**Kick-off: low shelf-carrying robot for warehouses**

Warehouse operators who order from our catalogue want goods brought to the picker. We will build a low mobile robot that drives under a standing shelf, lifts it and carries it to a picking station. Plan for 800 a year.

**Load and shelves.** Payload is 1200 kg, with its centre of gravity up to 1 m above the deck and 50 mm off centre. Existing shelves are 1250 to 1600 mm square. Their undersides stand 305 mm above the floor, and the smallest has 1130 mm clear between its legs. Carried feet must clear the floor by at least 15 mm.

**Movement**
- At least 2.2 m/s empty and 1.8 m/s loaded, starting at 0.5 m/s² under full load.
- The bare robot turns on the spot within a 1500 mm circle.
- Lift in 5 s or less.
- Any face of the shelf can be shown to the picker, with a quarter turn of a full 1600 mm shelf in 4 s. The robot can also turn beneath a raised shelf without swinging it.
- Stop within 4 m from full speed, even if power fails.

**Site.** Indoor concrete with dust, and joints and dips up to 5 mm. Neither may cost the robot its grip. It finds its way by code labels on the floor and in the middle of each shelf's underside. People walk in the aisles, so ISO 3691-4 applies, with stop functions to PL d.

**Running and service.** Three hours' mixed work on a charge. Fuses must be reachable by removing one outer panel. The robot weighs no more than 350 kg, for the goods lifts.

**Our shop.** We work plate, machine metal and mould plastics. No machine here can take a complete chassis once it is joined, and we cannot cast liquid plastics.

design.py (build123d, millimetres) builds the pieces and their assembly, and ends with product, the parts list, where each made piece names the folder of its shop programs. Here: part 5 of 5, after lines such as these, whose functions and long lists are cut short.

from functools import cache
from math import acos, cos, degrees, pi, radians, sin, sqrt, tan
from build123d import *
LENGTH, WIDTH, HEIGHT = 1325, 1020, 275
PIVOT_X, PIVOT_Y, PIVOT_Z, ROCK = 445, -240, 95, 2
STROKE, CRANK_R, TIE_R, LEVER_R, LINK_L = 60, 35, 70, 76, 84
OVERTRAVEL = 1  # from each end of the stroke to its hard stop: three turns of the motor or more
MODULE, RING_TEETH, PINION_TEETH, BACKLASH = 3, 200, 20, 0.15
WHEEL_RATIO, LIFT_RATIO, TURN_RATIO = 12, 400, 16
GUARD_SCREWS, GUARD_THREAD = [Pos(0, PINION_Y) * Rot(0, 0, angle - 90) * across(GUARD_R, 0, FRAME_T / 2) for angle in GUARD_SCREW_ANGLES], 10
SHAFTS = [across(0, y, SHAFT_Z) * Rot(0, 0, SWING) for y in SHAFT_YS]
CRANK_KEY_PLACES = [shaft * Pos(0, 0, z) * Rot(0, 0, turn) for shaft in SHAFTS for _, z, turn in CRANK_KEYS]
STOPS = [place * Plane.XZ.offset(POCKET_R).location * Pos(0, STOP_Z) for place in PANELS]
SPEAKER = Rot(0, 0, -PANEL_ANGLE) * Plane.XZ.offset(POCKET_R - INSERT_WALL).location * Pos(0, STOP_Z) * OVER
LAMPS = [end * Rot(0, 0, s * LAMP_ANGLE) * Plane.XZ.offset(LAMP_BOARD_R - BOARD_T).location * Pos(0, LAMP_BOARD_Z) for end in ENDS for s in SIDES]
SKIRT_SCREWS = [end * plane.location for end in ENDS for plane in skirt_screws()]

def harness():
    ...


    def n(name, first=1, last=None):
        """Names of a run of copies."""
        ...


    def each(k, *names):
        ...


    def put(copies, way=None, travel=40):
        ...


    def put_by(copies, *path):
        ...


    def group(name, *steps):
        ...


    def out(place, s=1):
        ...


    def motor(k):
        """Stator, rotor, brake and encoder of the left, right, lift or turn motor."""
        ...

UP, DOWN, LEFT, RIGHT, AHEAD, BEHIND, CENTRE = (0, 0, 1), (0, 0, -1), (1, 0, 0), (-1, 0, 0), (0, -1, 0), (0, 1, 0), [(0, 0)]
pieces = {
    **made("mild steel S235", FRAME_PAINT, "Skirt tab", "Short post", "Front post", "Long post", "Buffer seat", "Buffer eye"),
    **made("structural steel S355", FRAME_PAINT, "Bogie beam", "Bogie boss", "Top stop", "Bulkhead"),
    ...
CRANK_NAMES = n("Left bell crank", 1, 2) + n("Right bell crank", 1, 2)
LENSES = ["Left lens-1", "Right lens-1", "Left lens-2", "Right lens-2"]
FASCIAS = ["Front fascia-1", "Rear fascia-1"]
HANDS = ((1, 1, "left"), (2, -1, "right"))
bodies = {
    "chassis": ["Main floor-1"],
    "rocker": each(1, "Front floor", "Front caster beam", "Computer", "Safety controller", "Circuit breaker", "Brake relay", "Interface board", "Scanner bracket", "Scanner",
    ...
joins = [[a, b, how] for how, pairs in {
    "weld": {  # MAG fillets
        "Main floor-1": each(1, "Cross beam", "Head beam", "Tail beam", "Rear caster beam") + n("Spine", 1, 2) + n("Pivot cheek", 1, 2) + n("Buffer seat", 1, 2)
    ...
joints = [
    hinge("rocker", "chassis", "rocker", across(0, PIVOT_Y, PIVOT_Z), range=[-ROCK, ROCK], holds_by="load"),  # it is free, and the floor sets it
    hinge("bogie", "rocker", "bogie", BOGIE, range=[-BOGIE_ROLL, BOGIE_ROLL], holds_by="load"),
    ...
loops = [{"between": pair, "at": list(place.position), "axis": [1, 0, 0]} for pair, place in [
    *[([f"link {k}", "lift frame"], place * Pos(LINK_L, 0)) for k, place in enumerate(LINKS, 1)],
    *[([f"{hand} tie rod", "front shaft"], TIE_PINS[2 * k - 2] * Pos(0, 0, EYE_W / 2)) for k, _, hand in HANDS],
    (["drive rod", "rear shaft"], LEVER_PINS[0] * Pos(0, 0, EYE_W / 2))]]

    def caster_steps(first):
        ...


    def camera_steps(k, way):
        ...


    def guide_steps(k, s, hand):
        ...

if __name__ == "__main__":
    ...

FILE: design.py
    def linkage_steps(k, s, hand):
        """One side's shaft bearings, cranks and tie rod."""
        outward, inward, pair = (s, 0, 0), (-s, 0, 0), (2 * k - 1, 2 * k)
        steps = []
        for j, first_key in zip(pair, (2 * k - 1, 2 * k + 3)):
            steps += [group(f"bearing {j}", put(n("Bearing housing", j)), put(each(j, "Bearing outer ring", "Bearing inner ring"), inward)),
                      put_by(f"@bearing {j}", (s * 105, 0, 0), (0, 0, 200)), put(n("Housing screw", 4 * j - 3, 4 * j), outward),
                      *[put(n("Crank key", key), Plane(CRANK_KEY_PLACES[key - 1]).x_dir, 20) for key in (first_key, first_key + 1)]]
        return steps + [
            group(f"{hand} linkage", put(n("Tie rod", k)), put(n("Tie bush", *pair), LEFT), put([CRANK_NAMES[j - 1] for j in pair], outward), put(n("Tie screw", *pair), inward)),
            put_by(f"@{hand} linkage", (s * 75, 0, 0), (0, 0, 200)), put(n("Crank washer", *pair), outward), put(n("Crank screw", *pair), outward)]

    def rocker_steps(k, s, hand):
        """One side's pivot and stop; the pin goes in through the side beam's bore."""
        outward, inward = (s, 0, 0), (-s, 0, 0)
        return [put(n("Pivot pin", k), outward, 120), put(n("Heavy washer", k), inward), put(n("Pivot screw", k), inward), put(n("Pivot shim", k), outward, 80),
                group(f"{hand} pivot", put(n("Pivot housing", k)), put(each(k, "Pivot outer ring", "Pivot inner ring"), inward)),
                put(f"@{hand} pivot", outward, 100), put(n("Pivot housing screw", 4 * k - 3, 4 * k), outward, 60),
                group(f"{hand} stop", put(n("Buffer screw", k)), put(n("Heavy washer", k + 2), DOWN, 120), put(n("Rocker buffer", k + 2), DOWN, 120)), put(f"@{hand} stop", UP, 150)]

    def link_steps(k, s):
        """A link is pinned to the frame on the bench, and hangs there."""
        return [group(f"link {k}", put(n("Lift link", k)), put(n("Link bush", 2 * k - 1, 2 * k), LEFT)), put(f"@link {k}", DOWN, 60),
                put(n("Clevis pin", k), (s, 0, 0), 50), put(n("Circlip", k), (-s, 0, 0), 20)]

    def fascia_steps(k, panel):
        """What goes onto a fascia before it meets the chassis."""
        ahead, stop = (0, -1 if k == 1 else 1, 0), STOPS[k - 1]
        lamps, steps = (2 * k - 1, 2 * k), []
        for j in lamps:
            back = out(LAMPS[j - 1], -1)
            steps.append(group(f"lamp {j}", put(LENSES[j - 1]), put(n("Lamp board", j), back), put(n("Lamp screw", 2 * j - 1, 2 * j), back)))
        front = [put(n("Push button", 1, 3), out(stop)), put(n("Button nut", 1, 3), out(stop, -1)), put("Scanner tray-1", (0, 1, 0), 60),
                 put("Speaker panel-1", out(SPEAKER)), put("Speaker-1", out(SPEAKER)), put("Window-1", ahead)]
        return steps + [group(
            f"fascia {k}", put(FASCIAS[k - 1]), put(panel, out(stop, -1)), *(front if k == 1 else []),
            put(n("Stop collar", k), out(stop)), put(n("Stop button", k), out(stop)), put(n("Stop contact block", k), out(stop, -1)),
            *[put(f"@lamp {j}", UP) for j in lamps], put(n("Switch strip", k), ahead, 600), put(n("Bumper", k), ahead, 600))]

    KEY_WAY = list(Plane(SHAFTS[0]).x_dir)
    order = [
        # Main weldment
        put("Main floor-1"), put(each(1, "Cross beam", "Head beam", "Tail beam", "Rear caster beam"), UP), put(n("Spine", 1, 2) + n("Pivot cheek", 1, 2) + n("Buffer seat", 1, 2), UP, 120),
        put(n("Skirt tab", 7, 12) + n("Long post", 1, 2) + n("Short post", 3, 4) + n("Top stop"), UP),
        put(n("Wire saddle", 5, 9) + n("Wire clip", 1, 8), UP), put(n("Grommet", 3), RIGHT), put(n("Lift stop dowel", 1, 2), LEFT),
        *caster_steps(3), put("Earth strap-1", DOWN), put(n("Floor screw", 5), DOWN, 15),
        *[step for hand in HANDS for step in guide_steps(*hand)],
        group("floor camera", put("Camera plate-1"), put("Wire clip-12", UP), *camera_steps(1, DOWN),
              *[put(copy, DOWN) for copy in each(1, "Light mask", "Floor pane", "Camera well")], put(n("Pane screw", 1, 4), DOWN, 80)),
        put("@floor camera", UP, 150), put(n("Plate screw", 1, 2), UP),
        # Lift: the shafts slide in endwise, the rear one through its arm
        group("lift gearmotor", put(each(1, "Lift reducer", "Lift output", "Lift sun")), put(motor(3), RIGHT, 50), put(n("Motor screw", 9, 12), RIGHT, 200), put("Arm key-2", KEY_WAY)),
        put_by("@lift gearmotor", (-104, 0, 0), (0, 0, 220)), put_by(n("Lift reducer screw", 1, 6), (130, 0, 0), (0, 0, 200)),
        put_by("Lift stop-1", (110, 0, 0), (0, 0, 200)), put(n("Lift stop screw", 1, 2), LEFT, 50),
        group("drive arms", put("Drive rod-1"), put(n("Link bush", 9, 10), LEFT), put("Drive arm-1", LEFT, 80), put("Link screw-5", RIGHT, 50),
              put("Drive arm-2", RIGHT, 80), put("Link screw-6", LEFT, 50)),
        put_by("@drive arms", (80, 0, 0), (0, 0, 200)),
        group("rear shaft", put("Lift shaft-2"), put("Arm key-1", KEY_WAY)), put("@rear shaft", LEFT, 720), put("Lift shaft-1", LEFT, 720), put(n("Set screw", 1, 2), KEY_WAY, 25),
        *[step for hand in HANDS for step in linkage_steps(*hand)],
        # Front section and drive units
        group("bogie", put("Bogie beam-1"), put("Bogie boss-1", AHEAD, 170), put("Bogie bush-1", AHEAD), put("Bogie bush-2", BEHIND), *caster_steps(1)),
        group("front section", put("Front floor-1"), put(n("Bulkhead", 1, 2), UP), put("Front caster beam-1", UP, 120), put(n("Side beam", 1, 2), UP, 120),
              put(n("Skirt tab", 1, 6) + n("Short post", 1, 2) + n("Front post", 1, 2) + n("Buffer eye", 1, 2), UP), put(n("Wire saddle", 1, 4), UP),
              put("@bogie", DOWN, 130), put("Bogie pin-1", AHEAD, 200), put("Keeper plate-1", UP), put(n("Keeper screw", 1, 2), AHEAD),
              put(n("Servo drive", 1, 2) + each(1, "Computer", "Safety controller", "Circuit breaker", "Brake relay", "Scanner bracket") + n("Antenna", 1, 2) + n("Standoff", 9, 12), UP, 120),
              put(n("Drive screw", 1, 8) + n("Front unit screw", 1, 12), UP, 60), put(["Scanner-1", "Interface board-1"], UP, 80), put(n("Sensor screw", 1, 2) + n("Board screw", 1, 4), UP)),
        put(n("Rocker buffer", 1, 2), UP), put("@front section", UP, 250),
        *[step for hand in HANDS for step in rocker_steps(*hand)],
        *[step for k, s, hand in HANDS for step in (
            group(f"{hand} drive unit", put(each(k, "Wheel reducer", "Wheel flange", "Wheel sun")), put(motor(k), (-s, 0, 0), 50), put(n("Motor screw", 4 * k - 3, 4 * k), (-s, 0, 0), 200)),
            put(f"@{hand} drive unit", (s, 0, 0), 320), put(n("Wheel reducer screw", 6 * k - 5, 6 * k), (s, 0, 0), 90))],
        # Switchgear
        put("Junction box-1", UP, 160), put(n("Rear unit screw", 1, 2), UP, 60),
        put(n("Servo drive", 3, 4) + n("Cable saddle", 1, 7) + n("Contactor", 1, 3)
            + each(1, "Brake chopper", "Converter", "Isolator", "Main fuse", "Tap fuses", "Distribution block", "Port plate"), UP, 160),
        put("Charging port-1", UP), put(n("Drive screw", 9, 16) + n("Rear unit screw", 3, 24) + n("Plate screw", 3, 4), UP, 60),
        put(n("Busbar", 1, 5) + n("Battery lug", 1, 2) + n("Charge lug", 1, 2), UP), put(n("Terminal screw", 1, 14), UP),
        put(n("Proximity switch", 1, 2), RIGHT, 25), put(n("Switch nut", 1, 2) + n("Wire clip", 9, 11), RIGHT),
        # The harness is laid, plugged and tied while all lies open from above; then lift frame and turntable
        group("lift frame", put("Lift frame-1"), put(n("Clevis dowel", 1, 8), DOWN), put(n("Clevis", 1, 4) + n("Guide post", 1, 2), DOWN), put(n("Clevis screw", 1, 8), DOWN, 70),
              put(n("End washer", 1, 2), UP), put(n("Post screw", 1, 12), UP),  # finger-tight, until the posts stand in their guides and the links are on
              *[step for k, s, _ in HANDS for j in (2 * k - 1, 2 * k) for step in link_steps(j, s)],
              put(each(1, "Turn reducer", "Turn output", "Turn sun"), DOWN, 60), put(n("Turn reducer screw", 1, 6), UP),
              put(motor(4), RIGHT, 50), put(n("Motor screw", 13, 16), RIGHT, 200),
              put_by("Pinion key-1", (6, 0, 0), (0, 0, 60)), put("Pinion-1", UP), put("Pinion washer-1", UP), put("Pinion screw-1", UP),
              put("Pinion guard-1", UP, 70), *[put(n("Guard screw", k), out(place), 20) for k, place in enumerate(GUARD_SCREWS, 1)],
              put("Proximity switch-3", DOWN), put("Switch nut-3", DOWN, 50), *camera_steps(2, UP)),
        put("@lift frame", UP, 200),
        *[put_by(n("Link screw", 2 * k - 1, 2 * k), (s * 70, 0, 0), (0, 0, 200)) for k, s, _ in HANDS],
        group("slewing ring", put(each(1, "Slewing inner ring", "Slewing gear ring")), put("Zero flag screw-1", DOWN)),
        put("@slewing ring", UP, 60), put(n("Ring screw", 1, 12) + n("Disc rest", 1, 12), UP, 50), put("Centre disc-1", UP, 60), put("Shelf pane-1", UP, 60), put(n("Disc screw", 1, 4), UP),
        # Skin, battery, wheels and deck. The rear fascia goes on last, and comes off alone for the fuses:
        # it halts 200 short of its place, where the junction box lies open behind it and its four leads are plugged or pulled.
        *fascia_steps(1, "Button panel-1"), put("@fascia 1", UP, 250),
        put("Depth camera bracket-1", UP, 120), put("Depth camera-1", UP), put(n("Front unit screw", 13, 14) + n("Sensor screw", 3, 4), UP),
        put("Battery-1", UP, 260), put(n("Floor screw", 1, 4), UP),
        put(n("Cover", 1, 2), UP, 200), put(n("Cover sleeve", 1, 8), UP), put(n("Cover screw", 1, 8), UP),
        *fascia_steps(2, "Stop panel-1"), put("@fascia 2", (0, 1, 0), 600),
        *[put(n(name, k), out(place), 20) for k, place in enumerate(SKIRT_SCREWS, 1) for name in ("Skirt sleeve", "Skirt screw")],
        *[step for k, s, hand in HANDS for step in (
            group(f"{hand} wheel", put(n("Wheel hub", k)), {"put": n("Tyre", k), "in_place": "poured"}),  # it forms on the hub, in its mould
            put(f"@{hand} wheel", (s, 0, 0), 70), put(n("Wheel screw", 10 * k - 9, 10 * k), (s, 0, 0)))],
        put(n("Deck dowel", 1, 2), UP), put("Deck-1", UP), put(n("Deck screw", 1, 12), UP, 50),
        *[step for k in range(1, 5) for step in (group(f"plug {k}", put(n("Deck plug", k)), put(n("Plug O-ring", k), DOWN)), put(f"@plug {k}", UP))],
    ]

    PAYLOAD = 1200
    product = {
        "name": "Low lifting warehouse robot, 1200 kg",
        "yearly": 800,
        "pieces": pieces, "bodies": bodies, "joins": joins, "joints": joints, "loops": loops, "order": order,
        "stops": [{"joint": "lift", "at": -OVERTRAVEL, "between": ["Drive arm-2", "Lift stop-1"]}, {"joint": "lift", "at": STROKE + OVERTRAVEL, "between": ["Drive arm-2", "Top stop-1"]},
                  {"joint": "rocker", "at": -ROCK, "between": ["Buffer eye-1", "Rocker buffer-1"]}, {"joint": "rocker", "at": ROCK, "between": ["Buffer eye-1", "Rocker buffer-3"]}],
        "couples": [*[{"follows": f"{hand} rotor", "drive": f"{hand} wheel", "ratio": WHEEL_RATIO, "between": each(k, "Wheel sun", "Wheel flange"), "unit": True} for k, _, hand in HANDS],
                    {"follows": "lift rotor", "drive": "lift arm", "ratio": LIFT_RATIO, "between": ["Lift sun-1", "Lift output-1"], "unit": True},
                    {"follows": "pinion", "drive": "deck turn", "ratio": -RING_TEETH / PINION_TEETH, "between": ["Pinion-1", "Slewing gear ring-1"]},
                    {"follows": "turn rotor", "drive": "pinion", "ratio": TURN_RATIO, "between": ["Turn sun-1", "Turn output-1"], "unit": True}],
        "rolls": {"along": [0, -1, 0], "wheels": [[f"{hand} wheel", f"Tyre-{k}"] for k, _, hand in HANDS] + [[f"caster roll {k}", f"Caster wheels-{k}"] for k in range(1, 5)]},
        # Wheels: 3.2 and 9.5 N m x 12 x 0.94, 2.6 m/s. Lift: the reducer's 600 and 900 N m on 35 mm cranks x 0.85. Turn: 3.2 N m x 160 x 0.85.
        # The servo drives' current limits set the peaks of lift and turn.
        # The lift's force is that at mid-stroke, where the cranks give least, and its speed is the mean over the stroke
        "drives": [*[{"joint": f"{hand} wheel", "by": motor(k)[:2], "rated": 36, "peak": 105, "speed": 1570, "brake": True} for k, _, hand in HANDS],
                   {"joint": "lift", "by": motor(3)[:2], "rated": 14500, "peak": 21800, "speed": 15, "brake": True},
                   {"joint": "deck turn", "by": motor(4)[:2], "rated": 435, "peak": 1000, "speed": 112, "brake": True}],
        "tools": [{"on": "Deck-1", "at": [0, 0, HEIGHT], "payload_kg": PAYLOAD}],
        "carries": [{"on": ["Deck-1"], "newtons": round(PAYLOAD * 9.81)}],
        # Rails
        #   48 V, 100 A on 35 mm2 and busbars: battery (50 Ah), main fuse, isolator, tap fuses. The isolator parts the battery from every rail and from the dock.
        #   48 V motors: two contactors in series, then the distribution block with a slow 30 A fuse on 6 mm2 for each servo drive and for the brake chopper,
        #     which takes the 5 kJ of a full stop when the battery is full or cut off.
        #   48 V dock, 60 A tap on 16 mm2: the third contactor, which only the charger's pilot pins close, so that the open blades are dead.
        #     The port also feeds the robot when the battery is dead: the deck is raised on it, and cover and battery come out.
        #   24 V, 10 A (6.2 A used): converter on the 10 A tap, then the circuit breaker, with a channel each for safety controller and scanner, computer,
        #     interface board, brake relay and the four drives' logic. The power button only calls standby.
        #   5 V, 1.2 A: the computer's USB ports, for the three cameras. 3.3 V, 0.5 A: on the interface board.
        # Motors, brakes and encoders
        #   Left wheel, right wheel, lift and deck turn (25 A on 4 mm2, 75 A for 2 s) hang on servo drives 1 to 4: phases orange, encoder green.
        #   Each brake has its own white lead from the brake relay (3 A for all four). The deck has no wiring.
        #   The lift's two limit switches go straight to its drive, which halts it short of the hard stops and homes on the lower one.
        # Stop circuit, yellow
        #   Both stop buttons, both bumper strips, the scanner and the contactors' mirror contacts are inputs of the safety controller.
        #   So is the sin/cos output of each wheel's encoder: by speed and direction it picks the scanner's field, 3.5 m long at 2.6 m/s, and holds reversing to 0.3 m/s.
        #   At a trip it has the drives brake at 1.2 m/s2 (safe stop 1) and watches that ramp. At standstill, or within 0.1 s of a wheel leaving the ramp, it takes
        #   their torque off, drops both contactors and drops the brake relay, so that the springs close the brakes. The computer has no part in this.
        #   The drives' stop leads also bring each one's call for its brake. While the brake release button is held, the relay itself opens the two wheel brakes.
        # Signals, grey
        #   The interface board reads three buttons and the deck's zero switch and drives four lamps, two ring lights and the speaker. There is no fan.
        "cables": harness(),
        "show": [{"move": {"roll": 600}, "seconds": 1.5}, {"light": True, "seconds": 0.3}, {"move": {"lift": STROKE}, "seconds": 1.6}, {"move": {"deck turn": 90}, "seconds": 2},
                 {"move": {"roll": 0, "deck turn": 0}, "seconds": 2}, {"move": {"lift": 0}, "seconds": 1.2}],
        "spec": {"size": [WIDTH, LENGTH, HEIGHT], "grams": 288000, "volts": 48,
                 "loads": [{"on": "Deck-1", "newtons": round(PAYLOAD * 9.81), "way": DOWN}]},
    }
